Our robotics evenings need a low wheeled base that drives around with an open laptop on top, so students can program the robot on the machine it carries. We'd build ten a year. The laptop is a 15.4 inch, 356 x 261 mm and about 2.8 kg; with a game remote and leads, allow 4 kg. It has its own battery and only USB ports, and the students' programs send single characters at 9,600 baud. The base needs its own supply, from batteries any shop sells, changed without tools. It should turn on the spot, notice what's ahead of it, and have a power switch you can reach with the laptop in place.

It runs indoors on carpet and up ramps of 3 degrees, at 0.25 m/s or better on fresh batteries. Keep the laptop's underside within 75 mm of the floor, but leave 10 mm clear under everything except the wheels. The bare base has to fit a 400 x 400 mm shelf with everything that sticks out, and weigh no more than 2.5 kg with batteries, because children carry it. They'll also push the laptop down by hand wherever it's held, say 100 N, and drive into chair legs, so anything hanging at the front should take a 50 N knock.

A small sheet and machining shop will make the parts. It's one person, and he can't make special tooling for ten robots. Our volunteers put them together with hand tools.

The designer's answer:

**What the base has to stand**

I expect the base to weigh about 2.1 kg, so with 4 kg aboard it weighs 6.1 kg, or 60 N. The open lid leans out behind its hinge, which I take to put the payload's centre 45 mm to that side. The whole robot's centre then lies about 30 mm off the centre line (4 x 45 / 6.1).

**1. Drive along the laptop's width**

The wheels stand outside the deck's long edges. With a deck 240 mm wide this gives 334 mm over the tyres. Driving the other way would put them outside the short edges of the 330 mm deck: 330 + 2 x 47 = 424 mm, too wide for the shelf.

**2. Two driven wheels at one end, two castors at the other**

Two independently driven wheels turn the robot on the spot. An axle in the middle would need castors at both ends, and a bump could then lift the driven wheels.

One castor would be simpler, and three-point contact never rocks. But a hand pressing the laptop over a castor-end pad, 150 mm along and 60 mm to the side of the deck's middle, would act 69 mm outside the line from wheel to castor: 6.9 N m against 2.6 N m from the weight, so it tips. Two castors at 85 mm each side prevent that. The price is four contact points on an uneven floor, which the foam tyres and some flex in the deck must absorb. Whether they keep both driven wheels gripping across a ramp's edge is still to be worked out and tried.

**3. Keep the laptop low, with the wheels beside the deck**

The tyres are 62 mm across and the deck's top is at 66 mm. The laptop rests on 2 mm hook-and-loop pads at 68 mm and clears the hinge-side tyre, which it overhangs, by 6 mm. Wheels under the deck would need 62 + 3 + 8 + 2 = 75 mm, the whole allowance, and would cut the distance between treads from 294 to about 200 mm.

The castors are 55 mm high, so 3 mm shims bring the deck's underside to 58 mm.

**4. The overhung wheel chooses the motor**

- Torque: a 3 degree ramp, 5% rolling drag and 0.3 m/s² ask for about 8 N. At a 31 mm radius that is 0.12 N m a motor.
- Motor: a 12 V, 100 rpm gear motor rated at 0.35 N m has plenty. A 0.9 A limit holds its peak to 0.5 N m.
- Speed: 0.32 m/s unloaded. Stall torque would be about 1.1 N m, so the ramp leaves 0.32 x (1 - 0.12/1.1) = 0.29 m/s.
- Side load: the tread's middle is 24 mm beyond the gearhead's boss. The hinge-side wheel carries about 17 N with the 3 kg laptop and remote, and 21 N at full payload. That is 0.41 and 0.50 N m; the gearhead allows 50 N at 10 mm, or 0.50 N m.
- Hand: 100 N over a drive-end pad adds 77 N to the nearer wheel. That makes 91 N with the 3 kg load spread evenly, and 98 N at full payload. Worst is the laptop's hinge-side corner at that end, where the hand all but lifts the castors: 100 x 287/294 + 60 x 177/294 = 134 N. The 6 mm shaft then sees 134 x 24 / 21 mm³ = 153 MPa. A 4 mm shaft would see about 510 MPa, so I prefer the 6 mm one.

An outer bearing would relieve the shaft, but it would add width and block the wheel. I left it out, but that gives a gearhead with no margin at full payload and far too little under a hand. Before any base is made, each wheel needs its own bearings on the inner side, so that the gearhead only turns it. Still to be worked out are a bearing housing on the bracket, within the 19 mm up to the wheel's boss and the rim's 30 mm bore, a hub with round seats, and a coupling that doesn't force the motor's shaft into line.

**5. A wheel that comes off with one nut**

The wheels are bought model-car wheels with a 12 mm hexagon pocket and a glued foam tyre. A steel hexagon hub sits on the motor shaft, held by two M3 set screws on the flat. An M4 stud and a flange nut hold the wheel. The stud ends 3.5 mm inside the wheel's outer face, so it catches nothing.

**6. Motor brackets of 3 mm aluminium**

Each bracket is one bent angle in 5052-H32. At the upper motor screws, 30.2 mm of width remains: 134 x 28.5 / (30.2 x 3² / 6) = 84 MPa, against a yield of at least 160 MPa. In 2 mm sheet it would be 186 MPa with under a third of the stiffness, and the wheels would lean.

**7. A plain PVC deck, stiffened where the wheels bend it**

The deck is 8 mm PVC. Aluminium of 3 mm would be about as stiff and 250 g lighter, but it gives M3 screws only 3 mm of thread and puts metal behind the boards' solder joints. In 8 mm PVC, screws from below reach 6 mm deep and stop short of the laptop. Screws from above are countersunk.

The wheels push up outside the load, which bends the deck across its width. A PVC rib, 10 x 30 mm with one lower edge bevelled, runs behind the motors. Its second moment is 16,900 mm⁴; the deck's whole 330 mm length has 14,100. The payload pads lie near the wheels and castors, so the middle of the deck carries little.

**8. Ten AA cells under a strap**

Ten cells give 15 V, which leaves the motors about 12 V after the losses. Two five-cell holders sit close behind the axle, where their weight helps grip. An aluminium strap with foam pads keeps the inverted cells in. Its slots are open, so it slides off once two thumb screws are slack.

**9. Electronics, sensor and leads**

- The driver and processor boards hang side by side on 6 mm pillars, joined by a ribbon.
- A bipolar bridge dropping 2 V would lose 3.6 W with both motors at 0.9 A. A DMOS bridge loses an estimated 2.3 W, still to be tested.
- Both motors at their limit draw 1.8 A, and the electronics under 0.1 A. A 2 A fuse sits next to the battery's plus tag.
- A USB-to-serial converter links the laptop to the processor board.
- An ultrasonic ranger looks forward from under the drive end. The switch and its lamp are beside it, at the deck's edge.
- Leads pass through a slot in the rib and along a 28 mm aisle between the cell holders. The battery's plug fits no other socket, and no other plug fits the battery's.

**Making ten a year**

- Deck, rib and castor shims: routed from PVC sheet. The deck needs one set-up; the rib is drilled and tapped through its edge in a jig.
- Motor, sensor and switch brackets: laser-cut, bent once and painted.
- Strap: laser-cut, then bent four times. Its pads are cut from foam sheet.
- Hubs: sawn from hexagon bar and turned, so the driving flats need no milling.
- Boards: two-layer FR4, soldered.
- Motors, wheels, castors, holders and connectors: bought.

**Assembly and service**

1. Press the two brass inserts into the deck; screw on the rib and motor brackets.
2. Fit the motors, then hubs, studs and wheels. The motor screws must go in before the wheels cover them.
3. Bolt on the castors with their shims.
4. Fit tie bases, pillars, boards and cell holders.
5. Fit the sensor and switch on their brackets, then screw these to the deck.
6. Plug in and tie the leads; fit cells and strap.
7. Add the pads, laptop and converter.

To change cells, unplug the serial lead, lift off the laptop and turn the base over. The serial lead can be replaced with the boards in place.

**Check against the brief**

- Payload 4 kg: not shown. The hinge-side gearhead runs at its full side rating, with nothing left for bumps; to be tested once it no longer carries the wheel.
- Hand, 100 N: not met, as the gearhead is overloaded and the robot can tip (see the weak spots below); to be tested once the wheels have their bearings and the castors and axle stand further out. Bracket (84 of 160 MPa) and shaft (153 MPa, where even mild steel yields at about 235) hold, and a castor sees at most the robot's weight and the hand together, 160 N of its 196 N. But the gearhead's bushes see 3.2 N m at standstill, over six times their running rating.
- Knock, 50 N: to be tested. The brackets hold, with 55 MPa in the sensor's and 37 MPa in the switch's, but the ranger's cans and the switch lever stand ahead of them and can be hit first. An upright chair leg meets the laptop before any of these, since it overhangs the deck's drive end by 23 mm. A bumper that shields the laptop, cans and lever must be designed before release.
- Shelf: met as drawn, 347 x 334 mm including the switch lever; to be measured again when the axle and castors have moved and the bumper is on.
- Laptop's underside: met, 68 mm.
- Floor clearance: 12.5 mm under the gearboxes before the foam tyres squash; to be tested loaded. The remote's wrist strap must be tucked up, as it can hang to about 9 mm above the floor.
- Mass: about 2.1 kg by adding up the pieces as drawn, which leaves 0.4 kg; to be added up again with the wheel bearings, the bumper and whatever carries the castors further out. My first allowance was 1.9 kg.
- Speed and ramp: met by calculation on fresh cells, 0.29 m/s. It drops as the cells run down. Grip across the ramp's edge is still to be shown.
- Turning on the spot (each wheel has its own motor, which runs either way), USB link at 9,600 baud (through the converter), reachable switch (its lever ends 6 mm inside the laptop's edge and 25 mm below its underside), cells without tools (AA, behind two thumb screws): met.
- Noticing what's ahead: to be tested. The ranger sits only 37 mm above the carpet and may hear it; if so, its bracket must tilt it upward.
- Ten a year without special tooling: met; only simple drilling jigs.
- Assembly with hand tools: met; keys, screwdrivers, spanners and crimping pliers, plus a soldering iron for the joints and the warm inserts.

Other weak spots: 100 N on the laptop's overhanging hinge-side corner at the castor end, instead of over a pad, can tip the robot (8.4 N m against 4.6 N m from the weight, when the castors have swung away from that side), and with the 3 kg load so can 100 N on the laptop's edge at either end (at the drive end, 6.2 N m against about 5.5 N m). That could bring the laptop's edge down on a child's fingers, so before any base is made the castors and the drive axle must stand further out, within the shelf's 400 mm and the 2.5 kg, until 100 N anywhere on the laptop leaves the robot standing. Their places are still to be worked out. Castors right in this deck's corners would still let it tip (6.4 N m against 5.2 N m) and would raise the hinge-side gearhead's load to 0.53 N m, so the deck must grow wider at that end and the wheel bearings must come first. The axle has to go out by about 8 mm (5.4 N m against 5.9 N m), where the left motor would cover a screw of the switch bracket, so the switch must move too. The model doesn't have either change yet: its wheels still hang on the gearheads' shafts without bearings of their own, and its castors and drive axle haven't been moved out. Without encoders the robot drifts off a straight line, there is no brake beyond gear friction and, while the power is on, the shorted motors, and running time is still to be measured.

design.py (build123d, millimetres) builds the pieces and their assembly, and ends with product, the parts list, where each made piece names the folder of its shop programs. Its other words: bodies: what moves as one, the first standing still; joins: how the copies of a body hold; joints: a tree, each at 0 in the pose drawn; holds_by: the pair that keeps a setting, or hand, or load; rolls: how it runs on the floor; cables: drawn only; order: each copy with the way it comes from, and how far; show: about six seconds of the product at work; along: threaded on before the wire is fixed; carries: the load of its use; yearly: how many are made in a year; spec: the ratings, loads, sizes and flows of such a product; drives: what moves each axis; tools: tool points with their payload. Part 1 of 2:

FILE: design.py
"""A flat differential-drive base that carries a laptop.

Origin on the floor under the deck's middle. The robot drives toward -x, so the -y wheel is its left one.
"""
import functools
import math

from build123d import *


# ---- screws: clearance holes and ISO 10642 countersinks
CLEAR = {2: 2.4, 3: 3.4, 4: 4.5}
SINK = {3: 6.8, 4: 9.1}
PITCH = {2: 0.4, 3: 0.5, 4: 0.7}

# ---- deck and rib
DECK_L, DECK_W, DECK_T, DECK_R = 330, 240, 8, 5
DECK_Z = 58  # underside above the floor
DECK_TOP = DECK_Z + DECK_T
DECK_EDGE = 0.5  # chamfer round the top
RIB_X, RIB_L, RIB_T, RIB_H, RIB_BEVEL = -102, 234, 10, 30, 8
RIB_SCREWS = (-100, -35, 35, 100)
RIB_THREAD, RIB_DRILL = 14, 17  # depth of the M4 threads and of their holes
RIB_SLOT, RIB_SLOT_DROP = (24, 12), 10  # cable way
PAD, PAD_AT = (20, 50, 2), (150, 60)  # hook-and-loop pads

# ---- bent brackets
SHEET, BEND_R, SHEET_CORNER = 2, 2, 3
MOTOR_SHEET, MOTOR_BEND_R = 3, 4
SHEET_PLAY = 0.4  # of a boss or bush in its laser-cut, painted hole

# ---- drive; places along the axle count from the centre line
AXLE_X = -126
TYRE_D, WHEEL_W, TYRE_SHOULDER = 62, 40, 5
AXLE_Z = TYRE_D / 2
WHEEL_AT = 127  # inner face
RIM_D, RIM_BORE, LEAD_IN = 34, 30, 0.5
RIM_RECESS, RIM_POCKET, RIM_WEB, RIM_BOSS = 12, 5, 3, 18  # from the inner face outward; the boss round the pocket
HUB_AF, POCKET_AF = 12, 12.1  # the 12 mm wheel hexagon of model cars
HUB_L, HUB_THREAD, HUB_SCREWS = 20, 4.5, (5, 11)  # both set screws bear on the shaft's flat
HUB_PILOT_D, HUB_CORE_D, HUB_END_D, HUB_MOUTH = 5.8, 3.3, 11.4, 0.3
HUB_AT = WHEEL_AT + RIM_RECESS + RIM_POCKET - HUB_L
STUD_L, STUD_TIP = 25, WHEEL_AT + WHEEL_W - 3.5
MOTOR_BRACKET = (37, 35, 44)  # width, foot, drop
MOTOR_BRACKET_AT, MOTOR_BRACKET_NOSE = DECK_W / 2, 8  # flush with the deck's edge
MOTOR_BRACKET_BOLTS = [(x, y) for x in (-11, 11) for y in (15, 28)]
MOTOR_AT = MOTOR_BRACKET_AT - MOTOR_SHEET
# 37 mm spur gear motor with a centred shaft: 12 mm boss, six M3 threads on a circle of 31, 6 mm shaft with a flat
GEARBOX_D, GEARBOX_L, GEARBOX_PLATE, CAN_D, CAN_L = 37, 24, 3, 34.5, 30.8
BOSS_D, BOSS_H, MOTOR_RING, MOTOR_THREAD = 12, 6, 31, 3
MOTOR_HOLES = [(MOTOR_RING / 2 * math.cos(math.radians(a)), MOTOR_RING / 2 * math.sin(math.radians(a))) for a in range(30, 360, 60)]
MOTOR_SCREWS = [(x, y) for x, y in MOTOR_HOLES if abs(x) > 1]  # the four at the sides, clear of the bracket's bend
SHAFT_D, SHAFT_PLAY, SHAFT_L, SHAFT_FLAT, SHAFT_FLAT_L = 6, 0.02, 21, 5.5, 12
HUB_SEAT = MOTOR_AT + SHAFT_L - HUB_AT  # the shaft's end stops the hub clear of the motor's boss
HUB_PILOT = HUB_SEAT + 0.6
MOTOR_TAG_X, MOTOR_TAG_L = 11, 6
MOTOR_BACK = GEARBOX_L + CAN_L
MOTOR_RPM, MOTOR_RATED, MOTOR_PEAK = 100, 0.35, 0.5  # the peak is what the bridge's current limit lets it give
MOTOR_OHMS, MOTOR_LIMIT = 6, 0.9  # its winding; amperes

# ---- castors
CASTOR_X, CASTOR_Y, CASTOR_YAW = 116, 85, 25
CASTOR_D, CASTOR_W, CASTOR_GUARD, CASTOR_TRAIL, CASTOR_AXLE = 40, 16, 23, 16, 4
CASTOR_H, CASTOR_PLATE, CASTOR_HOLES, CASTOR_T = 55, 42, 32, 1.5
CASTOR_RACE, CASTOR_RACE_H, CASTOR_FORK, CASTOR_PIN = 26, 5, 19, 6
CASTOR_DROP = CASTOR_H - CASTOR_D / 2
SHIM_W, SHIM_T, SHIM_R = CASTOR_PLATE + 4, DECK_Z - CASTOR_H, 4

# ---- battery: two holders of five AA cells, with a cable aisle between them
CELL_D, CELL_L, CELL_PITCH, CELLS = 14.3, 50.3, 14.6, 5
HOLDER_X, HOLDER_Y = -63, 52
HOLDER_L, HOLDER_W, HOLDER_H, HOLDER_WALL, HOLDER_FLOOR = 58, 76, 15, 1.2, 2
HOLDER_HOLES = [(-16, -CELL_PITCH), (16, CELL_PITCH)]
HOLDER_TAG = (HOLDER_L / 2 + 3.5, 1.5 * CELL_PITCH, 2.5)  # tip of the plus tag; the minus tag lies at -y
CELL_Z = HOLDER_FLOOR + CELL_D / 2
CELL_PLUS = HOLDER_L / 2 - HOLDER_WALL - 1  # where a cell's button meets its contact
CELL_ROWS = [((2 - i) * CELL_PITCH, (-1) ** i) for i in range(CELLS)]  # y, and the way that plus points
STRAP_W, STRAP_SPAN, STRAP_DEPTH, STRAP_L, STRAP_SCREWS = 25, 182, 19.5, 222, 206  # its slots are open: it slides off once the thumb screws are slack
INSERT_D, INSERT_L = 4, 6
THUMB_L, THUMB_HEAD, THUMB_DISC, THUMB_H, THUMB_COLLAR, THUMB_KNURL = 8, 12, 2.5, 7.5, 6, 34  # DIN 464 M3
STRAP_PAD = (20, 70, 5)
FUSE_HOLDER, FUSE_AT = (10, 40), (4, -76)  # in the plus lead, next to its tag: diameter and length; x and y of its middle

# ---- boards, hanging with their parts downward
BOARD_L, BOARD_W, BOARD_T, BOARD_R, BOARD_HOLE = 64, 80, 1.6, 2, 3.2
BOARD_HOLES = [(x, y) for x in (-28, 28) for y in (-36, 36)]
DRIVER_X, PROCESSOR_X = 30, 124
PILLAR_H, PILLAR_AF, PILLAR_STUD, PILLAR_THREAD = 6, 5.5, 6, 4.5
SENSOR_PITCH, RIBBON_PITCH = 2.5, 2.54
# plug-in screw terminals; no plug fits the battery's socket but its own, and that fits no other
# each size: pitch, pin hole, the socket behind and ahead of its pins, its side walls, its height, the plug's length and height
SMALL_TERMINAL, LARGE_TERMINAL = (3.81, 1.2, 1.2, 8, 0.7, 7.2, 9.6, 11.1), (5.08, 1.4, 2, 10, 1, 8.6, 10, 15)
TERMINAL_KINDS = {"battery": (2, LARGE_TERMINAL), "switch": (3, SMALL_TERMINAL), "motors": (4, SMALL_TERMINAL)}  # poles, size
NOSE_AT, WIRE_ENTRY_Z = 1.5, 4
# each socket's pins as (x, y, hole), its mouth toward +x, but the ribbon's toward +z
PINS = {
    **{kind: [(0, (i - (poles - 1) / 2) * pitch, hole) for i in range(poles)] for kind, (poles, (pitch, hole, *_)) in TERMINAL_KINDS.items()},
    "sensor": [(0, (i - 1.5) * SENSOR_PITCH, 0.95) for i in range(4)],
    "ribbon": [((j - 0.5) * RIBBON_PITCH, (i - 2) * RIBBON_PITCH, 1) for i in range(5) for j in range(2)],
    "modular": [(i % 2 * 2.54, (i - 2.5) * 1.27, 0.76) for i in range(6)] + [(8.89, y, 3.25) for y in (-5.08, 5.08)],
}
RIBBON_X, RIBBON_Y = 25, 16
# reference: kind, x, y, turn
DRIVER_SOCKETS = {
    "J1": ("battery", 12, 30, 90),
    "J2": ("switch", -24, 16.5, 180),
    "J3": ("motors", -24, 0, 180),
    "J4": ("sensor", -23, -16.5, 180),
    "J5": ("ribbon", RIBBON_X, RIBBON_Y, 0),
}
PROCESSOR_SOCKETS = {"J1": ("ribbon", -RIBBON_X, RIBBON_Y, 0), "J2": ("modular", -15, -20, 180)}
SENSOR_ENTRY, RIBBON_ENTRY, MODULAR_ENTRY = (11, 3), (3.05, 12), (15, 3.3)  # where the wires enter each plug: x, z
PLUG_GRIP = 0.04
MODULAR_PLUG, MODULAR_SEAT = (15, 9.7, 6.6), (4.8, 0, 2)  # 6P4C
LATCH_W, LATCH_H, LATCH_T, LATCH_BARB = 3.2, 1.6, 0.7, 0.5

# ---- ultrasonic ranger, power switch and its lamp, all at the open drive end
SONAR_BRACKET, SONAR_BRACKET_AT, SONAR_BRACKET_SCREWS = (55, 26, 35), -158, [(-18, 19), (18, 19)]
SONAR_BOARD, SONAR_DROP, SONAR_SPACER = (45, 20, 1.6), 21, 5
SONAR_CAN_D, SONAR_CAN_H, SONAR_CANS, SONAR_WINDOW = 16, 12, 24, 17
SONAR_PLUG, SONAR_PLUG_Y = (12.4, 5.8, 8), 5
SONAR_HOLES = [(-20.5, -8), (20.5, 8)]
SWITCH_BRACKET, SWITCH_BRACKET_AT, SWITCH_BRACKET_SCREWS = (56, 22, 24), (-DECK_L / 2, -57), [(-22, 15), (22, 15)]
SWITCH_X, LAMP_X = 7, -9  # along the bracket, between its screws
LAMP_D, LAMP_BARREL, LAMP_SEAT = 8, 18, 2
LAMP_HEAD, LAMP_LENS, LAMP_NUT = (10, 1.5), (5, 1), (10, 2)  # width and height
SWITCH_DROP, SWITCH_D, SWITCH_BUSH, SWITCH_PIVOT, SWITCH_TILT = 15, 6, 9, 6.9, 12.5
SWITCH_CASE, SWITCH_TAGS, SWITCH_TAG_L = (13.2, 7.9, 9.7), (-4.7, 0), 4.2
SWITCH_KEYWAY, SWITCH_WASHER, SWITCH_TAB_AT, SWITCH_TAB_HOLE = (0.45, 0.9), (11, 0.5), 6.4, 2.4  # depth and width; diameter and thickness

# ---- cable ties
TIE_BASE, TIE_DROP, TIE_LOOP = 19, 10, 10
TIE_MOTOR, TIE_AISLE, TIE_BATTERY, TIE_CORNER, TIE_SERIAL = (-119, 30), (-82, -45), (14, -54), (-19, 48), (45, 58)

# ---- the load: laptop, remote and serial converter
LAPTOP_AT = (-10, 12, DECK_TOP + PAD[2])
LAPTOP_W, LAPTOP_FRONT, LAPTOP_REAR, LAPTOP_H, LAPTOP_R = 356, -133, 128, 23, 10
LAPTOP_SLOPE, PALM_W = 9, 324
TRIM_SEAM = [(-140, 6.5), (-129, 6.5), (-121, 16), (-60, 19.5), (135, 20.5)]  # y, z
KEY, KEYS_X, KEYS_Y, KEYS_DEEP = 19, 144.5, (-37, -27, 82, 94), 4
KEYS_STEP = (88, 19.5)  # where the arrow keys and the rear row begin
KEY_ROWS = [  # widths in keys, from the front
    [1.25, 1, 1, 1, 5, 1, 1, 0.9],
    [1.25, *[1] * 11, 2.75],
    [1.75, *[1] * 12, 1.25],
    [1.5, *[1] * 12, 1.5],
    [*[1] * 13, 2],
]
TOUCH_X, TOUCH_W, TOUCH_Y = -16, 76, (-109, -87, -41)
MEDIA_PITCH, LATCH_X, HINGE_X, HINGE_L, HINGE_R = 13.5, 70, 123, 58, 6
GRILLE_X, GRILLE_W = (55, 159), 8  # speaker grilles, each side of the media keys
USB_AT = (88, 10)  # y and z of the port in use
LID_AT, LID_TILT, LID_S, LID_T = 115, 17, (4, 258), 11
SCREEN_W, SCREEN_H, SCREEN_S = 333, 208, 133
BEZEL_T, BEZEL_LAP, PANEL_T, PANEL_ROOM, PANEL_PLAY = 1.5, 3, 2.5, 1.5, 0.5  # the display panel lies behind the bezel
HINGE_AT = (5, 8)  # in the lid: behind its face, and up it
LOAD_Z = LAPTOP_AT[2] + LAPTOP_H
REMOTE_AT, REMOTE_YAW, REMOTE, REMOTE_SKIN = (128, -126), 135, (150, 40, 32), 2
REMOTE_KEYS = [(138, 9, 7.5), (100, 0, 12.5), (75.5, -10, 7.5), (75.5, 0, 7.5), (75.5, 10, 7.5), (38, 0, 9), (24, 0, 10)]  # x, y, window
REMOTE_CROSS, REMOTE_SPEAKER, REMOTE_LAMPS, REMOTE_PORT_Z = 121, 57, 16.5, 21
WRIST_CORD = [(0, 0, 5), (2, -2, 2), (2.5, -2.5, -14), (10, -3, -27)]  # from the remote's tail
WRIST_W = 9
WRIST_RUNS = [  # the webbing's three runs: y, and x and z along each
    (-4, [(10, -28), (22, -34), (37, -31), (58, -23)]),
    (-12, [(58, -23), (32, -44), (12, -60), (-16, -77)]),
    (-8, [(-16, -77), (4, -65), (21, -54), (26, -43), (12, -30)]),
]
CONVERTER_AT, CONVERTER_YAW, CONVERTER, CONVERTER_TAIL = (-127, 103), -6, (81, 28, 18), 13
ADAPTER, ADAPTER_FLANGE, DSUB_Z = (48, 20, 15), (11, 32), 10
USB_SHELL, USB_GRIP, USB_TAIL = (12, 12, 4.5), (26, 16, 8), 8  # USB type A

LOW = (Align.CENTER, Align.CENTER, Align.MIN)
HIGH = (Align.CENTER, Align.CENTER, Align.MAX)
AHEAD = (Align.MIN, Align.CENTER, Align.MIN)


# ================================================================ places
def under_deck(x, y, turn=0):
    return Pos(x, y, DECK_Z) * Rot(0, 0, turn)


def spot(place, *point):
    """A point of a placed piece, in the robot's frame."""
    return (place * Pos(*point)).position


def on_deck(places, points):
    """Where the holes of pieces under the deck fall on it."""
    return [(round(p.X, 3), round(p.Y, 3)) for p in (spot(place, x, y, 0) for place in places for x, y in points)]


HANG = Rot(180, 0, 0)
SIDES = (-1, 1)  # left, right; the right wheel mirrors the left one, while both castors are turned the same way
AXLES = [Pos(AXLE_X, 0, AXLE_Z) * Rot(0, 0, turn) * Rot(90, 0, 0) for turn in (0, 180)]  # z points outward
MOTOR_BRACKETS = [under_deck(AXLE_X, side * MOTOR_BRACKET_AT, 90 + 90 * side) for side in SIDES]
MOTORS = [axle * Pos(0, 0, MOTOR_AT) for axle in AXLES]
SHIMS = [under_deck(CASTOR_X, side * CASTOR_Y) for side in SIDES]
FORKS = [shim * Pos(0, 0, -SHIM_T) * Rot(0, 0, CASTOR_YAW) for shim in SHIMS]
CASTOR_WHEELS = [fork * Pos(-CASTOR_TRAIL, 0, -CASTOR_DROP) * Rot(90, 0, 0) for fork in FORKS]
CASTOR_BOLTS = [(x * CASTOR_HOLES / 2, y * CASTOR_HOLES / 2) for x in SIDES for y in SIDES]
HOLDERS = [under_deck(HOLDER_X, side * HOLDER_Y) * HANG for side in SIDES]
STRAP = under_deck(HOLDER_X, 0)
DRIVER, PROCESSOR = BOARDS = [under_deck(x, 0) * HANG * Pos(0, 0, PILLAR_H) for x in (DRIVER_X, PROCESSOR_X)]
SONAR_MOUNT = under_deck(SONAR_BRACKET_AT, 0, -90)
SONAR = SONAR_MOUNT * Pos(0, SHEET + SONAR_SPACER, -SONAR_DROP) * Rot(90, 0, 0)
SWITCH_MOUNT = under_deck(*SWITCH_BRACKET_AT, -90)
SWITCH = SWITCH_MOUNT * Pos(SWITCH_X, SHEET, -SWITCH_DROP) * Rot(90, 0, 0)
LAMP = SWITCH_MOUNT * Pos(LAMP_X, 0, -SWITCH_DROP) * Rot(90, 0, 0)
LEVER = SWITCH * Pos(0, 0, SWITCH_PIVOT) * Rot(0, SWITCH_TILT, 0)  # switched on
FUSE = under_deck(*FUSE_AT) * Pos(0, 0, -TIE_DROP) * Rot(0, 90, 0)
TIES = [under_deck(x, y, turn) * HANG for x, y, turn in [
    *[(TIE_MOTOR[0], side * TIE_MOTOR[1], -90) for side in SIDES], *[(x, 0, 0) for x in TIE_AISLE],
    (*TIE_BATTERY, 180), (*TIE_CORNER, 90), (*TIE_SERIAL, 180), (FUSE_AT[0] - FUSE_HOLDER[1] / 4, FUSE_AT[1], 0)]]
LAPTOP = Pos(*LAPTOP_AT)
LID_ON_BASE = Pos(0, LID_AT, LAPTOP_H) * Rot(-LID_TILT, 0, 0)
REMOTE_PLACE = Pos(*REMOTE_AT, LOAD_Z) * Rot(0, 0, REMOTE_YAW)
CONVERTER_PLACE = Pos(*CONVERTER_AT, LOAD_Z) * Rot(0, 0, CONVERTER_YAW)
USB_PLACE = LAPTOP * Pos(LAPTOP_W / 2, *USB_AT)


def socket_place(board, socket):
    _, x, y, turn = socket
    return board * Pos(x, y, BOARD_T) * Rot(0, 0, turn)


TERMINALS = {socket[0]: socket_place(DRIVER, socket) for socket in DRIVER_SOCKETS.values() if socket[0] in TERMINAL_KINDS}
SENSOR_SOCKET = socket_place(DRIVER, DRIVER_SOCKETS["J4"])
RIBBON_SOCKETS = [socket_place(DRIVER, DRIVER_SOCKETS["J5"]), socket_place(PROCESSOR, PROCESSOR_SOCKETS["J1"])]
MODULAR_JACK = socket_place(PROCESSOR, PROCESSOR_SOCKETS["J2"])
ADAPTER_SEAT = Pos(12 - ADAPTER[0], 0, DSUB_Z - MODULAR_PLUG[2] / 2) * Rot(0, 0, 180)
MODULAR_PLUGS = [MODULAR_JACK * Pos(*MODULAR_SEAT), CONVERTER_PLACE * ADAPTER_SEAT]

# the deck's hole pattern
BRACKET_HOLES = on_deck(MOTOR_BRACKETS, MOTOR_BRACKET_BOLTS)
CASTOR_DECK_HOLES = on_deck(SHIMS, CASTOR_BOLTS)
RIB_HOLES = [(RIB_X, y) for y in RIB_SCREWS]
PILLAR_HOLES = on_deck(BOARDS, BOARD_HOLES)
HOLDER_DECK_HOLES = on_deck(HOLDERS, HOLDER_HOLES)
STRAP_HOLES = [(0, side * STRAP_SCREWS / 2) for side in SIDES]
INSERT_HOLES = on_deck([STRAP], STRAP_HOLES)
FOOT_HOLES = on_deck([SONAR_MOUNT], SONAR_BRACKET_SCREWS) + on_deck([SWITCH_MOUNT], SWITCH_BRACKET_SCREWS)
DECK_TAPPED = PILLAR_HOLES + HOLDER_DECK_HOLES + FOOT_HOLES  # M3


# ================================================================ made pieces
def make_deck():
    with BuildPart() as deck:
        with BuildSketch():
            RectangleRounded(DECK_L, DECK_W, DECK_R)
        extrude(amount=DECK_T)
        chamfer(deck.edges().group_by(Axis.Z)[-1], DECK_EDGE)
        for m, holes in ((3, BRACKET_HOLES), (4, CASTOR_DECK_HOLES + RIB_HOLES)):  # heads lie flush under the laptop
            with Locations(*[(x, y, DECK_T) for x, y in holes]):
                CounterSinkHole(CLEAR[m] / 2, SINK[m] / 2, counter_sink_angle=90)
        with Locations(*DECK_TAPPED):
            Hole(3 / 2)
        with Locations(*INSERT_HOLES):
            Hole(INSERT_D / 2)
    return deck.part


def make_rib():
    """Stiffens the deck along the drive axle. Its top edge lies on z = 0."""
    with BuildPart() as rib:
        Box(RIB_T, RIB_L, RIB_H, align=HIGH)
        chamfer(rib.edges().filter_by(Axis.Y).group_by(Axis.Z)[0].sort_by(Axis.X)[-1], RIB_BEVEL)
        with BuildSketch(Plane.YZ):
            with Locations((0, -RIB_SLOT_DROP)):
                SlotOverall(*RIB_SLOT)
        extrude(amount=RIB_T, both=True, mode=Mode.SUBTRACT)
        with Locations(*[(0, y, 0) for y in RIB_SCREWS]):
            Cylinder(4 / 2, RIB_THREAD, align=HIGH, mode=Mode.SUBTRACT)
            Cylinder((4 - PITCH[4]) / 2, RIB_DRILL, align=HIGH, mode=Mode.SUBTRACT)
    return rib.part


def make_castor_shim():
    with BuildPart() as shim:
        with BuildSketch():
            RectangleRounded(SHIM_W, SHIM_W, SHIM_R)
            with Locations(*CASTOR_BOLTS):
                Circle(CLEAR[4] / 2, mode=Mode.SUBTRACT)
        extrude(amount=-SHIM_T)
    return shim.part


def angle_bracket(size, nose, foot_holes, flange_holes, sheet=SHEET, radius=BEND_R):
    """The foot lies under z = 0 and runs toward +y; the flange hangs behind y = 0. Flange holes: x, drop, diameter."""
    width, foot, drop = size
    with BuildPart() as bracket:
        with BuildSketch(Plane.YZ) as section:
            Polygon((0, 0), (0, -drop), (sheet, -drop), (sheet, -sheet), (foot, -sheet), (foot, 0), align=None)
            fillet(section.vertices().sort_by_distance((sheet, -sheet, 0))[0], radius)
            fillet(section.vertices().sort_by_distance((0, 0, 0))[0], radius + sheet)
        extrude(amount=width / 2, both=True)
        fillet(bracket.edges().filter_by(Axis.Y).group_by(Axis.Z)[0], nose)
        fillet(bracket.edges().filter_by(Axis.Z).group_by(Axis.Y)[-1], SHEET_CORNER)
        with BuildSketch():
            with Locations(*foot_holes):
                Circle(CLEAR[3] / 2)
        extrude(amount=-sheet, mode=Mode.SUBTRACT)
        with BuildSketch(Plane.XZ):
            for x, down, d in flange_holes:
                with Locations((x, -down)):
                    Circle(d / 2)
        extrude(amount=-sheet, mode=Mode.SUBTRACT)
    return bracket.part


MOTOR_FLANGE = [(0, DECK_Z - AXLE_Z, BOSS_D + SHEET_PLAY), *[(x, DECK_Z - AXLE_Z - y, CLEAR[3]) for x, y in MOTOR_SCREWS]]
SONAR_FLANGE = [*[(side * SONAR_CANS / 2, SONAR_DROP, SONAR_WINDOW) for side in SIDES], *[(x, SONAR_DROP - y, CLEAR[2]) for x, y in SONAR_HOLES]]
SWITCH_FLANGE = [(SWITCH_X, SWITCH_DROP, SWITCH_D + SHEET_PLAY), (SWITCH_X + SWITCH_TAB_AT, SWITCH_DROP, SWITCH_TAB_HOLE), (LAMP_X, SWITCH_DROP, LAMP_D + SHEET_PLAY)]


def make_motor_bracket():
    return angle_bracket(MOTOR_BRACKET, MOTOR_BRACKET_NOSE, MOTOR_BRACKET_BOLTS, MOTOR_FLANGE, MOTOR_SHEET, MOTOR_BEND_R)


def make_sonar_bracket():
    return angle_bracket(SONAR_BRACKET, SHEET_CORNER, SONAR_BRACKET_SCREWS, SONAR_FLANGE)


def make_switch_bracket():
    return angle_bracket(SWITCH_BRACKET, SHEET_CORNER, SWITCH_BRACKET_SCREWS, SWITCH_FLANGE)


def make_battery_strap():
    """A hat section that keeps the cells in their inverted holders. Its feet lie under z = 0."""
    inner, outer, end, low = STRAP_SPAN / 2, STRAP_SPAN / 2 + SHEET, STRAP_L / 2, -STRAP_DEPTH - SHEET
    with BuildPart() as strap:
        with BuildSketch(Plane.YZ) as section:
            Polygon((0, low), (outer, low), (outer, -SHEET), (end, -SHEET), (end, 0), (inner, 0), (inner, -STRAP_DEPTH), (0, -STRAP_DEPTH), align=None)
            for y, z, r in ((outer, -SHEET, BEND_R), (inner, -STRAP_DEPTH, BEND_R), (outer, low, BEND_R + SHEET), (inner, 0, BEND_R + SHEET)):
                fillet(section.vertices().sort_by_distance((y, z, 0))[0], r)
            mirror(about=Plane.YZ)
        extrude(amount=STRAP_W / 2, both=True)
        ends = strap.edges().filter_by(Axis.Z).group_by(Axis.Y)
        fillet(ends[0] + ends[-1], SHEET_CORNER)
        with BuildSketch():
            with Locations(*STRAP_HOLES):
                Circle(CLEAR[3] / 2)
                Rectangle(STRAP_W, CLEAR[3], align=(Align.MAX, Align.CENTER))
        extrude(amount=-SHEET, mode=Mode.SUBTRACT)
    return strap.part


def make_strap_pad():
    with BuildPart() as pad:
        with BuildSketch():
            RectangleRounded(*STRAP_PAD[:2], SHEET_CORNER)
        extrude(amount=STRAP_PAD[2])
    return pad.part


def make_hub():
    """The motor's end is at z = 0: a reamed seat for the shaft there, and an M4 thread for the stud opposite."""
    seat, pilot, core, end = SHAFT_D / 2, HUB_PILOT_D / 2, HUB_CORE_D / 2, HUB_END_D / 2
    with BuildPart() as hub:
        with BuildSketch():
            RegularPolygon(HUB_AF / 2, 6, major_radius=False)
        extrude(amount=HUB_L)
        with BuildSketch(Plane.XZ):
            Polygon((seat + HUB_MOUTH, 0), (end, 0), (end + 2, 2), (end + 2, HUB_L - 2), (end, HUB_L), (4 / 2, HUB_L), (4 / 2, HUB_L - HUB_THREAD),
                    (core, HUB_L - HUB_THREAD), (core, HUB_PILOT + (pilot - core) / math.tan(math.radians(59))), (pilot, HUB_PILOT), (pilot, HUB_SEAT), (seat, HUB_SEAT), (seat, HUB_MOUTH), align=None)
        revolve(axis=Axis.Z, mode=Mode.INTERSECT)
        with Locations(*[Location((0, 0, z), (90, 0, 0)) for z in HUB_SCREWS]):  # M3 set screws
            Cylinder(3 / 2, HUB_AF, align=LOW, mode=Mode.SUBTRACT)
    return hub.part


def bare_board(sockets):
    with BuildPart() as board:
        with BuildSketch():
            RectangleRounded(BOARD_L, BOARD_W, BOARD_R)
            with Locations(*BOARD_HOLES):
                Circle(BOARD_HOLE / 2, mode=Mode.SUBTRACT)
            for kind, x, y, turn in sockets.values():
                for u, v, d in PINS[kind]:
                    with Locations(Pos(x, y) * Rot(0, 0, turn) * Pos(u, v)):
                        Circle(d / 2, mode=Mode.SUBTRACT)
        extrude(amount=BOARD_T)
    return board.part


def make_driver_board():
    """A4954 bridge with its current limit, the motor rail's clamp and the 5 V regulator."""
    return bare_board(DRIVER_SOCKETS)


def make_processor_board():
    """PIC16F876 with crystal, reset button and RS-232 level shifter."""
    return bare_board(PROCESSOR_SOCKETS)


# ================================================================ bought: drive and castors
def make_gear_motor():
    with BuildPart() as motor:
        Cylinder(GEARBOX_D / 2, GEARBOX_PLATE, align=HIGH)
        Cylinder(GEARBOX_D / 2 - 0.3, GEARBOX_L, align=HIGH)  # the cover round the gears
        with Locations((0, 0, -GEARBOX_L)):
            Cylinder(GEARBOX_D / 2, 1, align=LOW)
            Cylinder(CAN_D / 2, CAN_L, align=HIGH)
        fillet(motor.edges().group_by(Axis.Z)[0], 2)
        Cylinder(BOSS_D / 2, BOSS_H, align=LOW)  # front bronze bush
        chamfer(motor.edges().group_by(Axis.Z)[-1], 0.3)
        with Locations((0, 0, BOSS_H)):
            Cylinder(SHAFT_D / 2 + 0.02, BOSS_H + 10, align=HIGH, mode=Mode.SUBTRACT)
        with Locations(*MOTOR_HOLES):
            Cylinder(3 / 2, MOTOR_THREAD + 1, align=HIGH, mode=Mode.SUBTRACT)
        with Locations((0, 0, -MOTOR_BACK)):
            Cylinder(5, 2.5, align=HIGH)  # rear bearing
            with GridLocations(2 * MOTOR_TAG_X, 0, 2, 1):
                Box(0.5, 3, MOTOR_TAG_L, align=HIGH)  # solder tags
    return motor.part


def make_motor_shaft():
    with BuildPart() as shaft:
        with Locations((0, 0, SHAFT_L)):
            Cylinder((SHAFT_D - SHAFT_PLAY) / 2, SHAFT_L + 9.9, align=HIGH)
        chamfer(shaft.edges().group_by(Axis.Z)[-1], 0.3)
        with Locations((0, -SHAFT_FLAT, SHAFT_L)):
            Box(SHAFT_D, SHAFT_D, SHAFT_FLAT_L, align=HIGH, mode=Mode.SUBTRACT)
    return shaft.part


RIM_FLOOR = RIM_RECESS + RIM_POCKET + RIM_WEB


def make_rim():
    """The inner face is at z = 0. The hub's hexagon drives the pocket; the nut bears on the web."""
    outer, bore, boss, hole, c, web = RIM_D / 2, RIM_BORE / 2, RIM_BOSS / 2, CLEAR[4] / 2, LEAD_IN, RIM_FLOOR - RIM_WEB
    with BuildPart() as rim:
        with BuildSketch(Plane.XZ):
            Polygon((hole, RIM_RECESS), (boss, RIM_RECESS), (boss, web), (bore, web), (bore, c), (bore + c, 0), (outer, 0), (outer, WHEEL_W),
                    (bore + c, WHEEL_W), (bore, WHEEL_W - c), (bore, RIM_FLOOR), (hole, RIM_FLOOR), align=None)
        revolve(axis=Axis.Z)
        with BuildSketch(Plane.XY.offset(RIM_RECESS)):
            RegularPolygon(POCKET_AF / 2, 6, major_radius=False)
        extrude(amount=RIM_POCKET, mode=Mode.SUBTRACT)
    return rim.part


def make_tyre():
    with BuildPart() as tyre:
        Cylinder(TYRE_D / 2, WHEEL_W, align=LOW)
        fillet(tyre.edges().filter_by(GeomType.CIRCLE), TYRE_SHOULDER)
        Hole(RIM_D / 2)
    return tyre.part


def make_motor_capacitor():
    with BuildPart() as capacitor:
        Cylinder(2.5, 2.4)
        fillet(capacitor.edges().filter_by(GeomType.CIRCLE), 1)
        Cylinder(0.3, 2 * MOTOR_TAG_X - 0.5, rotation=(0, 90, 0))  # legs, from tag to tag
    return capacitor.part


CASTOR_CROWN = CASTOR_T + CASTOR_RACE_H  # depth of the fork's top under the plate's


def make_castor_plate():
    with BuildPart() as plate:
        with BuildSketch():
            RectangleRounded(CASTOR_PLATE, CASTOR_PLATE, 4)
            with Locations(*CASTOR_BOLTS):
                Circle(CLEAR[4] / 2, mode=Mode.SUBTRACT)
        extrude(amount=-CASTOR_T)
        with Locations((0, 0, -CASTOR_T)):
            Cone(CASTOR_RACE / 2 - 1, CASTOR_RACE / 2 - 3, CASTOR_RACE_H / 2 - 0.05, align=HIGH)  # upper ball race
            Cylinder(CASTOR_PIN / 2, CASTOR_RACE_H + CASTOR_T + 0.1, align=HIGH)  # king pin
        with Locations((0, 0, -CASTOR_CROWN - CASTOR_T - 0.1)):
            Cone(CASTOR_PIN / 2, CASTOR_PIN / 2 + 2, 1.5, align=HIGH)  # its riveted head
    return plate.part


def make_castor_fork():
    outside = CASTOR_FORK + 2 * CASTOR_T
    with BuildPart() as fork:
        with BuildSketch(Plane.YZ):  # pressed sheet: a crown and two legs
            with Locations((0, -CASTOR_CROWN - CASTOR_H)):
                RectangleRounded(outside, 2 * CASTOR_H, 2.5 * CASTOR_T)
                RectangleRounded(CASTOR_FORK, 2 * CASTOR_H - 2 * CASTOR_T, 1.5 * CASTOR_T, mode=Mode.SUBTRACT)
        extrude(amount=CASTOR_D, both=True)
        with BuildSketch(Plane.XZ):
            with Locations((-CASTOR_TRAIL, -CASTOR_DROP)):
                Circle(5.5)
            with Locations((0, -CASTOR_CROWN - 6)):
                Rectangle(CASTOR_RACE, 12)
            make_hull()
        extrude(amount=CASTOR_D, both=True, mode=Mode.INTERSECT)
        with Locations((0, 0, -CASTOR_CROWN)):
            Cone(CASTOR_RACE / 2, CASTOR_RACE / 2 - 1, CASTOR_RACE_H / 2, align=LOW)  # lower ball race
            Cylinder(CASTOR_PIN / 2 + 0.05, 3 * CASTOR_RACE_H, mode=Mode.SUBTRACT)
        with Locations(Location((-CASTOR_TRAIL, 0, -CASTOR_DROP), (90, 0, 0))):
            Cylinder(CASTOR_AXLE / 2, outside)
        for side in SIDES:  # the axle's riveted heads
            with Locations(Location((-CASTOR_TRAIL, side * outside / 2, -CASTOR_DROP), (-90 * side, 0, 0))):
                Cone(3.5, 1.8, 1.5, align=LOW)
    return fork.part


def make_castor_centre():
    """The wheel's body with its two domed thread guards."""
    with BuildPart() as centre:
        Cylinder(CASTOR_GUARD / 2, CASTOR_FORK - 0.4)
        chamfer(centre.edges().filter_by(GeomType.CIRCLE), 1.3)
        Hole(CASTOR_AXLE / 2 + 0.05)
    return centre.part


def make_castor_tyre():
    with BuildPart() as tyre:
        Cylinder(CASTOR_D / 2, CASTOR_W)
        fillet(tyre.edges().filter_by(GeomType.CIRCLE), 3.5)
        Hole(CASTOR_GUARD / 2)
    return tyre.part


# ================================================================ bought: battery, sensor, switch
@functools.cache
def make_holder_contacts():
    wall, (tag_x, tag_y, tag_z) = HOLDER_L / 2 - HOLDER_WALL, HOLDER_TAG
    free = wall + CELL_PLUS - CELL_L - 0.6 + 0.3  # each spring reaches past the cell's foot, and so presses
    coil = Helix(pitch=free / 3, height=free, radius=4, cone_angle=-25)
    with BuildPart() as spring:
        with BuildSketch(Plane(coil @ 0, z_dir=coil % 0)):
            Circle(0.35)
        sweep(path=coil, is_frenet=True)
    with BuildPart() as contacts:
        for (y, way), (next_y, _) in zip(CELL_ROWS, CELL_ROWS[1:]):  # a plate links each cell to the next
            with Locations((-way * (wall - 0.2), (y + next_y) / 2, CELL_Z)):
                Box(0.4, CELL_PITCH + 10, 10)
        for side, (y, _) in ((1, CELL_ROWS[0]), (-1, CELL_ROWS[-1])):  # the end plates, and their strips to the tags
            with Locations((side * (wall - 0.2), y, CELL_Z - 1)):
                Box(0.4, 10, 12)
            with Locations((side * (wall - 0.2), (y + side * tag_y) / 2, tag_z)):
                Box(0.4, abs(y) - tag_y, 0.5)
            with Locations((side * wall - 0.2 - 0.2 * side, side * tag_y, tag_z - 0.25)):
                Box(tag_x - (side * wall - 0.2 - 0.2 * side), 2.5, 0.5, align=AHEAD)
        with Locations(*[Location((way * (CELL_PLUS + 0.4), y, CELL_Z), (0, 90, 0)) for y, way in CELL_ROWS]):
            Cylinder(2.5, 0.8)
        with Locations(*[Location((-way * (wall - 0.6), y, CELL_Z), (0, 90 * way, 0)) for y, way in CELL_ROWS]):
            add(spring.part)
    return contacts.part


def make_cell_holder():
    with BuildPart() as tray:
        Box(HOLDER_L, HOLDER_W, HOLDER_H, align=LOW)
        fillet(tray.edges().filter_by(Axis.Z), 1)
        with Locations((0, 0, HOLDER_FLOOR)):
            Box(HOLDER_L - 2 * HOLDER_WALL, HOLDER_W - 2 * HOLDER_WALL, HOLDER_H, align=LOW, mode=Mode.SUBTRACT)
            with GridLocations(0, CELL_PITCH, 1, 2):  # ribs part the cells
                Box(HOLDER_L - 14, 1.2, 3.5, align=LOW)
        with Locations((0, 0, CELL_Z + 1)):  # room for fingers
            Box(HOLDER_L / 2, HOLDER_W, HOLDER_H, align=LOW, mode=Mode.SUBTRACT)
        with Locations(*[(HOLDER_L / 2, side * HOLDER_TAG[1], HOLDER_TAG[2]) for side in SIDES]):
            Box(2 * HOLDER_WALL, 2.5, 0.5, mode=Mode.SUBTRACT)
        with Locations(*[(x, y, HOLDER_FLOOR) for x, y in HOLDER_HOLES]):
            CounterSinkHole(3.2 / 2, SINK[3] / 2, counter_sink_angle=90)
    return tray.part


def make_cell():
    with BuildPart() as cell:
        Cylinder(CELL_D / 2, CELL_L - 1.2, align=LOW)
        chamfer(cell.edges().filter_by(GeomType.CIRCLE), 0.4)
        Cylinder(5.1 / 2, CELL_L, align=LOW)
    return cell.part


def make_fuse_holder():
    """Two halves that twist apart, with the 5 x 20 fuse between them."""
    d, length = FUSE_HOLDER
    with BuildPart() as holder:
        Cylinder(d / 2, length)
        chamfer(holder.edges().filter_by(GeomType.CIRCLE), 2.5)
        Torus(d / 2, 0.4, mode=Mode.SUBTRACT)
    return holder.part


def make_sonar_board():
    """The ranger's own board: its front on z = 0, its socket behind."""
    with BuildPart() as board:
        Box(*SONAR_BOARD, align=HIGH)
        with Locations(*SONAR_HOLES):
            Hole(2.2 / 2)
        with Locations((0, 0, -SONAR_BOARD[2])):
            with Locations((0, SONAR_PLUG_Y)):
                Box(*SONAR_PLUG, align=HIGH)
            with GridLocations(26, 0, 2, 1):
                Box(4, 9, 1.6, align=HIGH)  # chips
    return board.part


def make_sonar_can():
    with BuildPart() as can:
        Cylinder(SONAR_CAN_D / 2, SONAR_CAN_H, align=LOW)
        chamfer(can.edges().group_by(Axis.Z)[-1], 0.4)
        with Locations((0, 0, SONAR_CAN_H)):
            Cylinder(SONAR_CAN_D / 2 - 1.5, 1, align=HIGH, mode=Mode.SUBTRACT)  # the mesh
    return can.part


def make_switch():
    with BuildPart() as switch:
        Box(*SWITCH_CASE, align=HIGH)
        Cylinder(SWITCH_D / 2, SWITCH_BUSH, align=LOW)
        chamfer(switch.edges().group_by(Axis.Z)[-1], 0.4)
        with Locations((0, 0, SWITCH_PIVOT - 2.4)):
            Cylinder(2.2, SWITCH_BUSH, align=LOW, mode=Mode.SUBTRACT)
        with Locations((SWITCH_D / 2 - SWITCH_KEYWAY[0], 0)):
            Box(*SWITCH_KEYWAY, SWITCH_BUSH, align=AHEAD, mode=Mode.SUBTRACT)
        with Locations(*[(x, 0, -SWITCH_CASE[2]) for x in SWITCH_TAGS]):
            Box(0.8, 2, SWITCH_TAG_L, align=HIGH)
    return switch.part


def make_switch_lever():
    with BuildPart() as lever:
        Sphere(2.15)
        Cone(1, 1.5, 11, align=LOW)
        with Locations((0, 0, 11)):
            Sphere(1.55)
    return lever.part


def make_switch_washer():
    """Its key sits in the bush's keyway and its tab in the bracket, so the switch can't turn."""
    (depth, width), (d, t) = SWITCH_KEYWAY, SWITCH_WASHER
    with BuildPart() as washer:
        Cylinder(d / 2, t, align=LOW)
        Hole(SWITCH_D / 2 + 0.1)
        with Locations((SWITCH_D / 2 - depth + 0.1, 0)):
            Box(2 * depth, width - 0.1, t, align=AHEAD)
        with Locations((SWITCH_TAB_AT, 0, t)):
            Box(t, 1.8, 2, align=HIGH)
            Box(SWITCH_TAB_AT - d / 2 + t, 1.8, t, align=(Align.MAX, Align.CENTER, Align.MAX))
    return washer.part


def make_lamp():
    """The panel's face lies on z = 0, under the bezel."""
    with BuildPart() as lamp:
        Cylinder(LAMP_HEAD[0] / 2, LAMP_HEAD[1], align=LOW)
        chamfer(lamp.edges().group_by(Axis.Z)[-1], 0.35 * LAMP_HEAD[1])
        Cylinder(LAMP_D / 2, LAMP_BARREL, align=HIGH)
        chamfer(lamp.edges().group_by(Axis.Z)[0], 0.4)
        with Locations((0, 0, -LAMP_SEAT)):
            Cylinder(LAMP_LENS[0] / 2, LAMP_SEAT + LAMP_HEAD[1], align=LOW, mode=Mode.SUBTRACT)
    return lamp.part


def make_lamp_lens():
    with BuildPart() as lens:
        with Locations((0, 0, -LAMP_SEAT)):
            Cylinder(LAMP_LENS[0] / 2 - 0.03, LAMP_SEAT + LAMP_HEAD[1] + LAMP_LENS[1], align=LOW)
        fillet(lens.edges().group_by(Axis.Z)[-1], 0.95 * LAMP_LENS[1])
    return lens.part


def make_lamp_nut():
    flats, height = LAMP_NUT
    with BuildPart() as nut:
        with BuildSketch(Plane.XY.offset(-SHEET)):
            RegularPolygon(flats / 2, 6, major_radius=False)
            Circle(LAMP_D / 2 + 0.03, mode=Mode.SUBTRACT)
        extrude(amount=-height)
    return nut.part


def make_cable_tie():
    """An adhesive base on z = 0, with its tie closed round a bundle that runs along x."""
    with BuildPart() as tie:
        with BuildSketch():
            RectangleRounded(TIE_BASE, TIE_BASE, 2)
        extrude(amount=1.5)
        Box(8, 6, TIE_DROP - TIE_LOOP / 2 - 0.4, align=LOW)
        with BuildSketch(Plane.YZ):
            with Locations((0, TIE_DROP)):
                Circle(TIE_LOOP / 2 + 1)
                Circle(TIE_LOOP / 2, mode=Mode.SUBTRACT)
        extrude(amount=1.25, both=True)
        with Locations((0, TIE_LOOP / 2 + 2.2, TIE_DROP)):
            Box(4.7, 3.6, 5)  # ratchet head
    return tie.part


def make_deck_pad():
    with BuildPart() as pad:
        with BuildSketch():
            RectangleRounded(*PAD[:2], 2)
        extrude(amount=PAD[2])
    return pad.part


# ================================================================ bought: sockets and plugs
def solder_pins(kind):
    with BuildPart() as pins:
        for x, y, hole in PINS[kind]:
            with Locations((x, y)):
                Cylinder(hole / 2 - 0.1, 3.2, align=HIGH)
    return pins.part


def terminal_nose(kind, grip=0):
    """The keyed part that enters a terminal socket."""
    poles, (pitch, _, _, ahead, _, height, _, _) = TERMINAL_KINDS[kind]
    with BuildPart() as nose:
        with Locations((NOSE_AT, 0, 1)):
            Box(ahead - NOSE_AT, poles * pitch + grip, height - 2, align=AHEAD)
        chamfer(nose.edges().filter_by(Axis.X).group_by(Axis.Z)[0], 1.2)
    return nose.part


def make_terminal_socket(kind="motors"):
    poles, (pitch, _, behind, ahead, wall, height, _, _) = TERMINAL_KINDS[kind]
    with BuildPart() as socket:
        with Locations((-behind, 0)):
            Box(behind + ahead, poles * pitch + 2 * wall, height, align=AHEAD)
        add(terminal_nose(kind), mode=Mode.SUBTRACT)
        add(solder_pins(kind))
    return socket.part


def make_terminal_plug(kind="motors"):
    poles, (pitch, _, _, ahead, _, _, length, height) = TERMINAL_KINDS[kind]
    with BuildPart() as plug:
        with Locations((ahead, 0)):
            Box(length, poles * pitch + 0.8, height, align=AHEAD)
        chamfer(plug.edges().filter_by(Axis.Y).group_by(Axis.Z)[-1], 1.5)
        add(terminal_nose(kind, PLUG_GRIP))
        for _, y, _ in PINS[kind]:
            with Locations((ahead + length, y, WIRE_ENTRY_Z)):
                Box(3, 2.6, 3, mode=Mode.SUBTRACT)  # wire entry
            with Locations((ahead + length / 2, y, height)):
                Cylinder(1.4, 4, mode=Mode.SUBTRACT)  # clamping screw
    return plug.part


def sensor_nose(grip=0):
    """The keyed part that enters a four-way XH socket."""
    with BuildPart() as nose:
        with Locations((3.2, 0, 1)):
            Box(6, 10.7 + grip, 4, align=AHEAD)
            with GridLocations(0, 7.5, 1, 2):
                Box(6, 1, 4.6, align=AHEAD)
    return nose.part


def make_sensor_socket():
    with BuildPart() as socket:
        with Locations((-2.3, 0)):
            Box(11.5, 12.4, 6.1, align=AHEAD)
        add(sensor_nose(), mode=Mode.SUBTRACT)
        add(solder_pins("sensor"))
    return socket.part


def make_sensor_plug():
    with BuildPart() as plug:
        add(sensor_nose(PLUG_GRIP))
        with Locations((9.2, 0, 0.5)):
            Box(SENSOR_ENTRY[0] - 9.2, 12.3, 5.2, align=AHEAD)
    return plug.part


def make_ribbon_plug(grip=PLUG_GRIP):
    with BuildPart() as plug:
        with Locations((0, 0, 2.5)):
            Box(2 * RIBBON_ENTRY[0], 17.3 + grip, 11.5, align=LOW)
            with Locations((-3.5, 0)):
                Box(1.9, 3.8, 6.5, align=LOW)  # key
    return plug.part


def make_ribbon_socket():
    with BuildPart() as socket:
        Box(8.9, 20.3, 9, align=LOW)
        add(make_ribbon_plug(grip=0), mode=Mode.SUBTRACT)
        add(solder_pins("ribbon"))
    return socket.part


def modular_room():
    """What a modular plug fills in its jack: its body, and its latch with the barb."""
    length, _, top = MODULAR_PLUG
    back = top + LATCH_H
    with BuildPart() as room:
        Box(*MODULAR_PLUG, align=AHEAD)
        with BuildSketch(Plane.XZ):
            Polygon((0, top), (length, top), (length, back), (10, back), (10, back + LATCH_BARB), (9, back + LATCH_BARB), (7, back), (0, back), align=None)
        extrude(amount=LATCH_W / 2, both=True)
    return room.part


def make_modular_plug():
    with BuildPart() as plug:
        add(modular_room())
        with Locations((1.5, 0, MODULAR_PLUG[2])):  # the latch springs from the nose
            Box(MODULAR_PLUG[0], LATCH_W, LATCH_H - LATCH_T, align=AHEAD, mode=Mode.SUBTRACT)
    return plug.part


def make_modular_jack():
    with BuildPart() as jack:
        with Locations((-1.2, 0)):
            Box(18, 13.2, 12, align=AHEAD)
        with Locations(MODULAR_SEAT):
            add(modular_room(), mode=Mode.SUBTRACT)
        add(solder_pins("modular"))
    return jack.part


def make_usb_plug():
    with BuildPart() as plug:
        Box(*USB_GRIP, align=(Align.MIN, Align.CENTER, Align.CENTER))
        fillet(plug.edges().filter_by(Axis.X), 2.4)
        Box(*USB_SHELL, align=(Align.MAX, Align.CENTER, Align.CENTER))
        with Locations(Location((USB_GRIP[0], 0, 0), (0, 90, 0))):
            Cone(3.2, 2.3, USB_TAIL, align=LOW)
    return plug.part


def dsub_shell(grip=0):
    """The nine-pin D-sub shell between converter and adapter."""
    with BuildPart() as shell:
        with BuildSketch(Plane.YZ) as outline:
            with Locations((0, DSUB_Z)):
                Trapezoid(17.8 + grip, 9 + grip, 80, rotation=180)
            fillet(outline.vertices(), 2)
        extrude(amount=-6)
    return shell.part


def make_converter():
    with BuildPart() as converter:
        Box(*CONVERTER, align=AHEAD)
        fillet(converter.edges(), 3.5)
        with BuildSketch(Plane.XY.offset(CONVERTER[2] / 2)):  # the seam of its two shells
            with Locations((CONVERTER[0] / 2, 0)):
                Rectangle(CONVERTER[0] + 2, CONVERTER[1] + 2)
                RectangleRounded(CONVERTER[0] - 1, CONVERTER[1] - 1, 3, mode=Mode.SUBTRACT)
        extrude(amount=0.3, both=True, mode=Mode.SUBTRACT)
        add(dsub_shell(PLUG_GRIP))
        with Locations(Location((CONVERTER[0], 0, DSUB_Z), (0, 90, 0))):
            Cone(5, 2.6, CONVERTER_TAIL, align=LOW)  # strain relief
    return converter.part


def make_adapter():
    with BuildPart() as adapter:
        with Locations((0, 0, DSUB_Z)):
            for length, width in (ADAPTER[:2], ADAPTER_FLANGE):
                Box(length, width, ADAPTER[2], align=(Align.MAX, Align.CENTER, Align.CENTER))
        fillet(adapter.edges().filter_by(Axis.Z), 1.5)
        for side in SIDES:  # the heads of its two locking screws, 25 apart as on every nine-pin D-sub
            with Locations(Location((-ADAPTER_FLANGE[0], side * 25 / 2, DSUB_Z), (0, -90, 0))):
                Cylinder(2, 4, align=LOW)
                with Locations((0, 0, 4)):
                    Box(4, 0.8, 1, align=HIGH, mode=Mode.SUBTRACT)
        add(dsub_shell(), mode=Mode.SUBTRACT)
        with Locations(ADAPTER_SEAT):
            add(modular_room(), mode=Mode.SUBTRACT)
    return adapter.part


# ================================================================ bought: the load
@functools.cache
def laptop_body():
    with BuildPart() as body:
        with BuildSketch():
            with Locations((0, (LAPTOP_FRONT + LAPTOP_REAR) / 2)):
                RectangleRounded(LAPTOP_W, LAPTOP_REAR - LAPTOP_FRONT, LAPTOP_R)
        extrude(amount=LAPTOP_H)
        chamfer(body.edges().group_by(Axis.Z)[0], 4)
        fillet(body.edges().group_by(Axis.Z)[-1], 2)
        with BuildSketch(Plane.YZ):  # the sloping front
            Polygon((LAPTOP_FRONT - 1, LAPTOP_H - LAPTOP_SLOPE - 1), (LAPTOP_FRONT + LAPTOP_SLOPE + 1, LAPTOP_H + 1), (LAPTOP_FRONT - 1, LAPTOP_H + 1), align=None)
        extrude(amount=LAPTOP_W, both=True, mode=Mode.SUBTRACT)
    return body.part


def above_seam():
    with BuildPart() as room:
        with BuildSketch(Plane.YZ):
            Polygon(*TRIM_SEAM, (TRIM_SEAM[-1][0], 2 * LAPTOP_H), (TRIM_SEAM[0][0], 2 * LAPTOP_H), align=None)
        extrude(amount=LAPTOP_W, both=True)
    return room.part


def palm_room():
    with BuildPart() as room:
        with BuildSketch(Plane.XZ):
            with Locations((0, 2 * LAPTOP_H - LAPTOP_SLOPE - 0.5)):
                RectangleRounded(PALM_W, 2 * LAPTOP_H, 5)
        extrude(amount=LAPTOP_W, both=True)
    return room.part


def make_laptop_case():
    with BuildPart() as case:
        add(laptop_body())
        add(above_seam(), mode=Mode.SUBTRACT)
        add(palm_room(), mode=Mode.SUBTRACT)
        with Locations((LAPTOP_W / 2, *USB_AT)):
            Box(*USB_SHELL, align=(Align.MAX, Align.CENTER, Align.CENTER), mode=Mode.SUBTRACT)
        with BuildSketch(Plane.YZ.offset(LAPTOP_W / 2)):  # monitor and network ports, card slots
            for y, width, height in ((58, 26, 9), (32, 12, 9), (-20, 56, 5), (-80, 26, 3)):
                with Locations((y, USB_AT[1] + 1)):
                    RectangleRounded(width, height, 1)
        extrude(amount=-3, mode=Mode.SUBTRACT)
    return case.part


def make_laptop_trim():
    with BuildPart() as trim:
        add(laptop_body())
        add(above_seam(), mode=Mode.INTERSECT)
        add(palm_room(), mode=Mode.SUBTRACT)
    return trim.part


def keyboard_outline():
    (arrows, front, rear, back), (arrows_x, back_x) = KEYS_Y, KEYS_STEP
    with BuildSketch(Plane.XY.offset(LAPTOP_H - KEYS_DEEP)) as outline:
        Polygon((-KEYS_X, front), (arrows_x, front), (arrows_x, arrows), (KEYS_X, arrows), (KEYS_X, back), (back_x, back), (back_x, rear), (-KEYS_X, rear), align=None)
    return outline.sketch


FRONT_SLOPE = Plane((0, LAPTOP_FRONT + LAPTOP_SLOPE / 2, LAPTOP_H - LAPTOP_SLOPE / 2), (1, 0, 0), (0, -1, 1))


def make_laptop_palm_rest():
    front, split, rear = TOUCH_Y
    hinge = spot(LID_ON_BASE, 0, *HINGE_AT)
    with BuildPart() as palm:
        add(laptop_body())
        add(palm_room(), mode=Mode.INTERSECT)
        extrude(keyboard_outline(), amount=KEYS_DEEP, dir=(0, 0, 1), mode=Mode.SUBTRACT)
        with BuildSketch(Plane.XY.offset(LAPTOP_H)):
            with Locations((TOUCH_X, (front + rear) / 2)):  # the touch pad's well, with its two buttons left standing
                RectangleRounded(TOUCH_W, rear - front, 2)
            with Locations((TOUCH_X, (front + split) / 2)), GridLocations(TOUCH_W / 2 - 0.5, 0, 2, 1):
                RectangleRounded(TOUCH_W / 2 - 1.5, split - front - 2, 1.5, mode=Mode.SUBTRACT)
            with Locations((0, 57)), GridLocations(2 * KEYS_X + 17, 0, 2, 1):  # lamp windows
                RectangleRounded(7, 50, 1)
            with Locations((0, -116)), GridLocations(2 * LATCH_X, 0, 2, 1):  # latch slots
                SlotOverall(11, 4)
            with Locations((0, 98)):  # power button
                Circle(6)
                Circle(5, mode=Mode.SUBTRACT)
        extrude(amount=-1.5, mode=Mode.SUBTRACT)
        with Locations((TOUCH_X, (front + split) / 2, LAPTOP_H)), GridLocations(TOUCH_W / 2 - 0.5, 0, 2, 1):  # a step across each button
            Box(TOUCH_W / 2 - 8, 6, 0.5, align=HIGH, mode=Mode.SUBTRACT)
        with BuildSketch(FRONT_SLOPE):
            with GridLocations(sum(GRILLE_X), 0, 2, 1):
                RectangleRounded(GRILLE_X[1] - GRILLE_X[0], GRILLE_W, 3)
        extrude(amount=-0.6, mode=Mode.SUBTRACT)
        with Locations(*[(side * HINGE_X, hinge.Y, hinge.Z) for side in SIDES]):  # hinge covers
            Cylinder(HINGE_R, HINGE_L, rotation=(0, 90, 0))
            Box(HINGE_L, 2 * HINGE_R - 3, hinge.Z - LAPTOP_H + 1, align=HIGH)
    return palm.part

def key_caps():
    """Each key as x, y, width, depth."""
    (arrows, front, rear, back), (arrows_x, back_x), left = KEYS_Y, KEYS_STEP, -7.5 * KEY
    keys = [(left + (sum(row[:i]) + w / 2) * KEY, front + 1 + (r + 0.5) * KEY, w * KEY, KEY) for r, row in enumerate(KEY_ROWS) for i, w in enumerate(row)]
    keys += [(left + (i + 0.5) * 15, rear - 6.8, 15, 12) for i in range(19)]
    keys += [(back_x + 3 + (i + 0.5) * 15, back - 6.8, 15, 12) for i in range(8)]
    keys += [(arrows_x + 1 + (i + 0.5) * 18, arrows + 8 + j * 14.5, 18, 14.5) for i, j in ((0, 0), (1, 0), (2, 0), (1, 1))]
    return keys


def make_laptop_keyboard():
    with BuildPart() as keyboard:
        extrude(keyboard_outline(), amount=1.3, dir=(0, 0, 1))
        with BuildSketch(Plane.XY.offset(LAPTOP_H - KEYS_DEEP + 1.3)):
            for x, y, width, depth in key_caps():
                with Locations((x, y)):
                    Rectangle(width - 1, depth - 1)
        extrude(amount=KEYS_DEEP - 1.5, taper=35)
    return keyboard.part


def make_laptop_touch_pad():
    _, split, rear = TOUCH_Y
    with BuildPart() as pad:
        with BuildSketch(Plane.XY.offset(LAPTOP_H - 1.5)):
            with Locations((TOUCH_X, (split + rear) / 2)):
                RectangleRounded(TOUCH_W - 2, rear - split - 2, 1.5)
        extrude(amount=0.8)
    return pad.part


def make_laptop_media_keys():
    with BuildPart() as keys:
        with BuildSketch(FRONT_SLOPE):
            SlotOverall(7.7 * MEDIA_PITCH, 11)
        extrude(amount=0.6)
        with Locations(FRONT_SLOPE.offset(0.6)), GridLocations(MEDIA_PITCH, 0, 7, 1):
            Cone(4.2, 3, 1.4, align=LOW)
    return keys.part


def make_laptop_lid():
    """Its face lies on y = 0, and z runs up it."""
    foot, top = LID_S
    with BuildPart() as lid:
        with Locations((0, LID_T / 2, foot)):
            Box(LAPTOP_W, LID_T, top - foot, align=LOW)
        fillet(lid.edges().filter_by(Axis.Y).group_by(Axis.Z)[-1], LAPTOP_R)
        fillet(lid.faces().sort_by(Axis.Y)[-1].edges(), 7)
        fillet(lid.faces().sort_by(Axis.Y)[0].edges(), 1.2)
        with Locations((0, 0, SCREEN_S)):
            Box(SCREEN_W, 2 * BEZEL_T, SCREEN_H, mode=Mode.SUBTRACT)
        with Locations((0, BEZEL_T + (PANEL_T + PANEL_PLAY) / 2, SCREEN_S)):
            Box(SCREEN_W + 2 * (BEZEL_LAP + PANEL_ROOM), PANEL_T + PANEL_PLAY, SCREEN_H + 2 * (BEZEL_LAP + PANEL_ROOM), mode=Mode.SUBTRACT)
        with Locations(*[(side * HINGE_X, *HINGE_AT) for side in SIDES]):
            Box(HINGE_L, 2 * LID_T, 2 * HINGE_R + 2, mode=Mode.SUBTRACT)
        with Locations(*[(side * LATCH_X, 0, top - 7) for side in SIDES]):  # latch hooks in their slots
            Box(14, 3, 4, mode=Mode.SUBTRACT)
            Box(5, 9, 2)
        with Locations((0, LID_T / 2 - 1, top)):  # latch slider
            Box(44, 5, 3)
        with BuildSketch(Plane.XZ):  # bumpers
            with Locations(*[(side * x, s) for side in SIDES for x, s in ((169, top - 8), (44, top - 9), (164, 14))]):
                Circle(3)
            with Locations(*[(side * (SCREEN_W + LAPTOP_W - 1) / 4, SCREEN_S) for side in SIDES]):
                SlotOverall(20, 4, rotation=90)
        extrude(amount=1)
    return lid.part


def make_laptop_screen():
    with BuildPart() as screen:
        with Locations((0, BEZEL_T + PANEL_T / 2, SCREEN_S)):
            Box(SCREEN_W + 2 * BEZEL_LAP, PANEL_T, SCREEN_H + 2 * BEZEL_LAP)
    return screen.part


def remote_bar(inset):
    """The remote's outer form, or that less its skin. The tail is at x = 0."""
    length, width, height = REMOTE
    with BuildPart() as bar:
        with BuildSketch(Plane.YZ) as section:
            with Locations((0, height / 2)):
                Rectangle(width - 2 * inset, height - 2 * inset)
            fillet(section.vertices().group_by(Axis.Y)[-1], 5 - inset)
            fillet(section.vertices().group_by(Axis.Y)[0], 13 - inset)
        extrude(amount=length - inset)
        fillet(bar.faces().sort_by(Axis.X)[-1].edges(), 4.5 - inset)
        with BuildSketch(Plane.XZ):  # the underside rises toward the trigger
            Polygon((100, -1), (length + 1, -1), (length + 1, 7 + inset), (118, 7 + inset), (100, inset - 1 + 0.01), align=None)
        extrude(amount=width, both=True, mode=Mode.SUBTRACT)
    return bar.part


@functools.cache
def remote_face():
    """The white face where the skin leaves it open."""
    with BuildPart() as face:
        with BuildSketch(Plane.XY.offset(REMOTE[2] - REMOTE_SKIN)):
            for x, y, d in [*REMOTE_KEYS, (REMOTE_CROSS, 0, 21)]:
                with Locations((x, y)):
                    Circle(d / 2)
            with Locations((REMOTE_SPEAKER, 0)):
                RectangleRounded(16, 9, 1.5)  # speaker
            with Locations((REMOTE_LAMPS, 0)):
                SlotOverall(26, 7.5, rotation=90)  # lamps
        extrude(amount=REMOTE_SKIN)
    return face.part
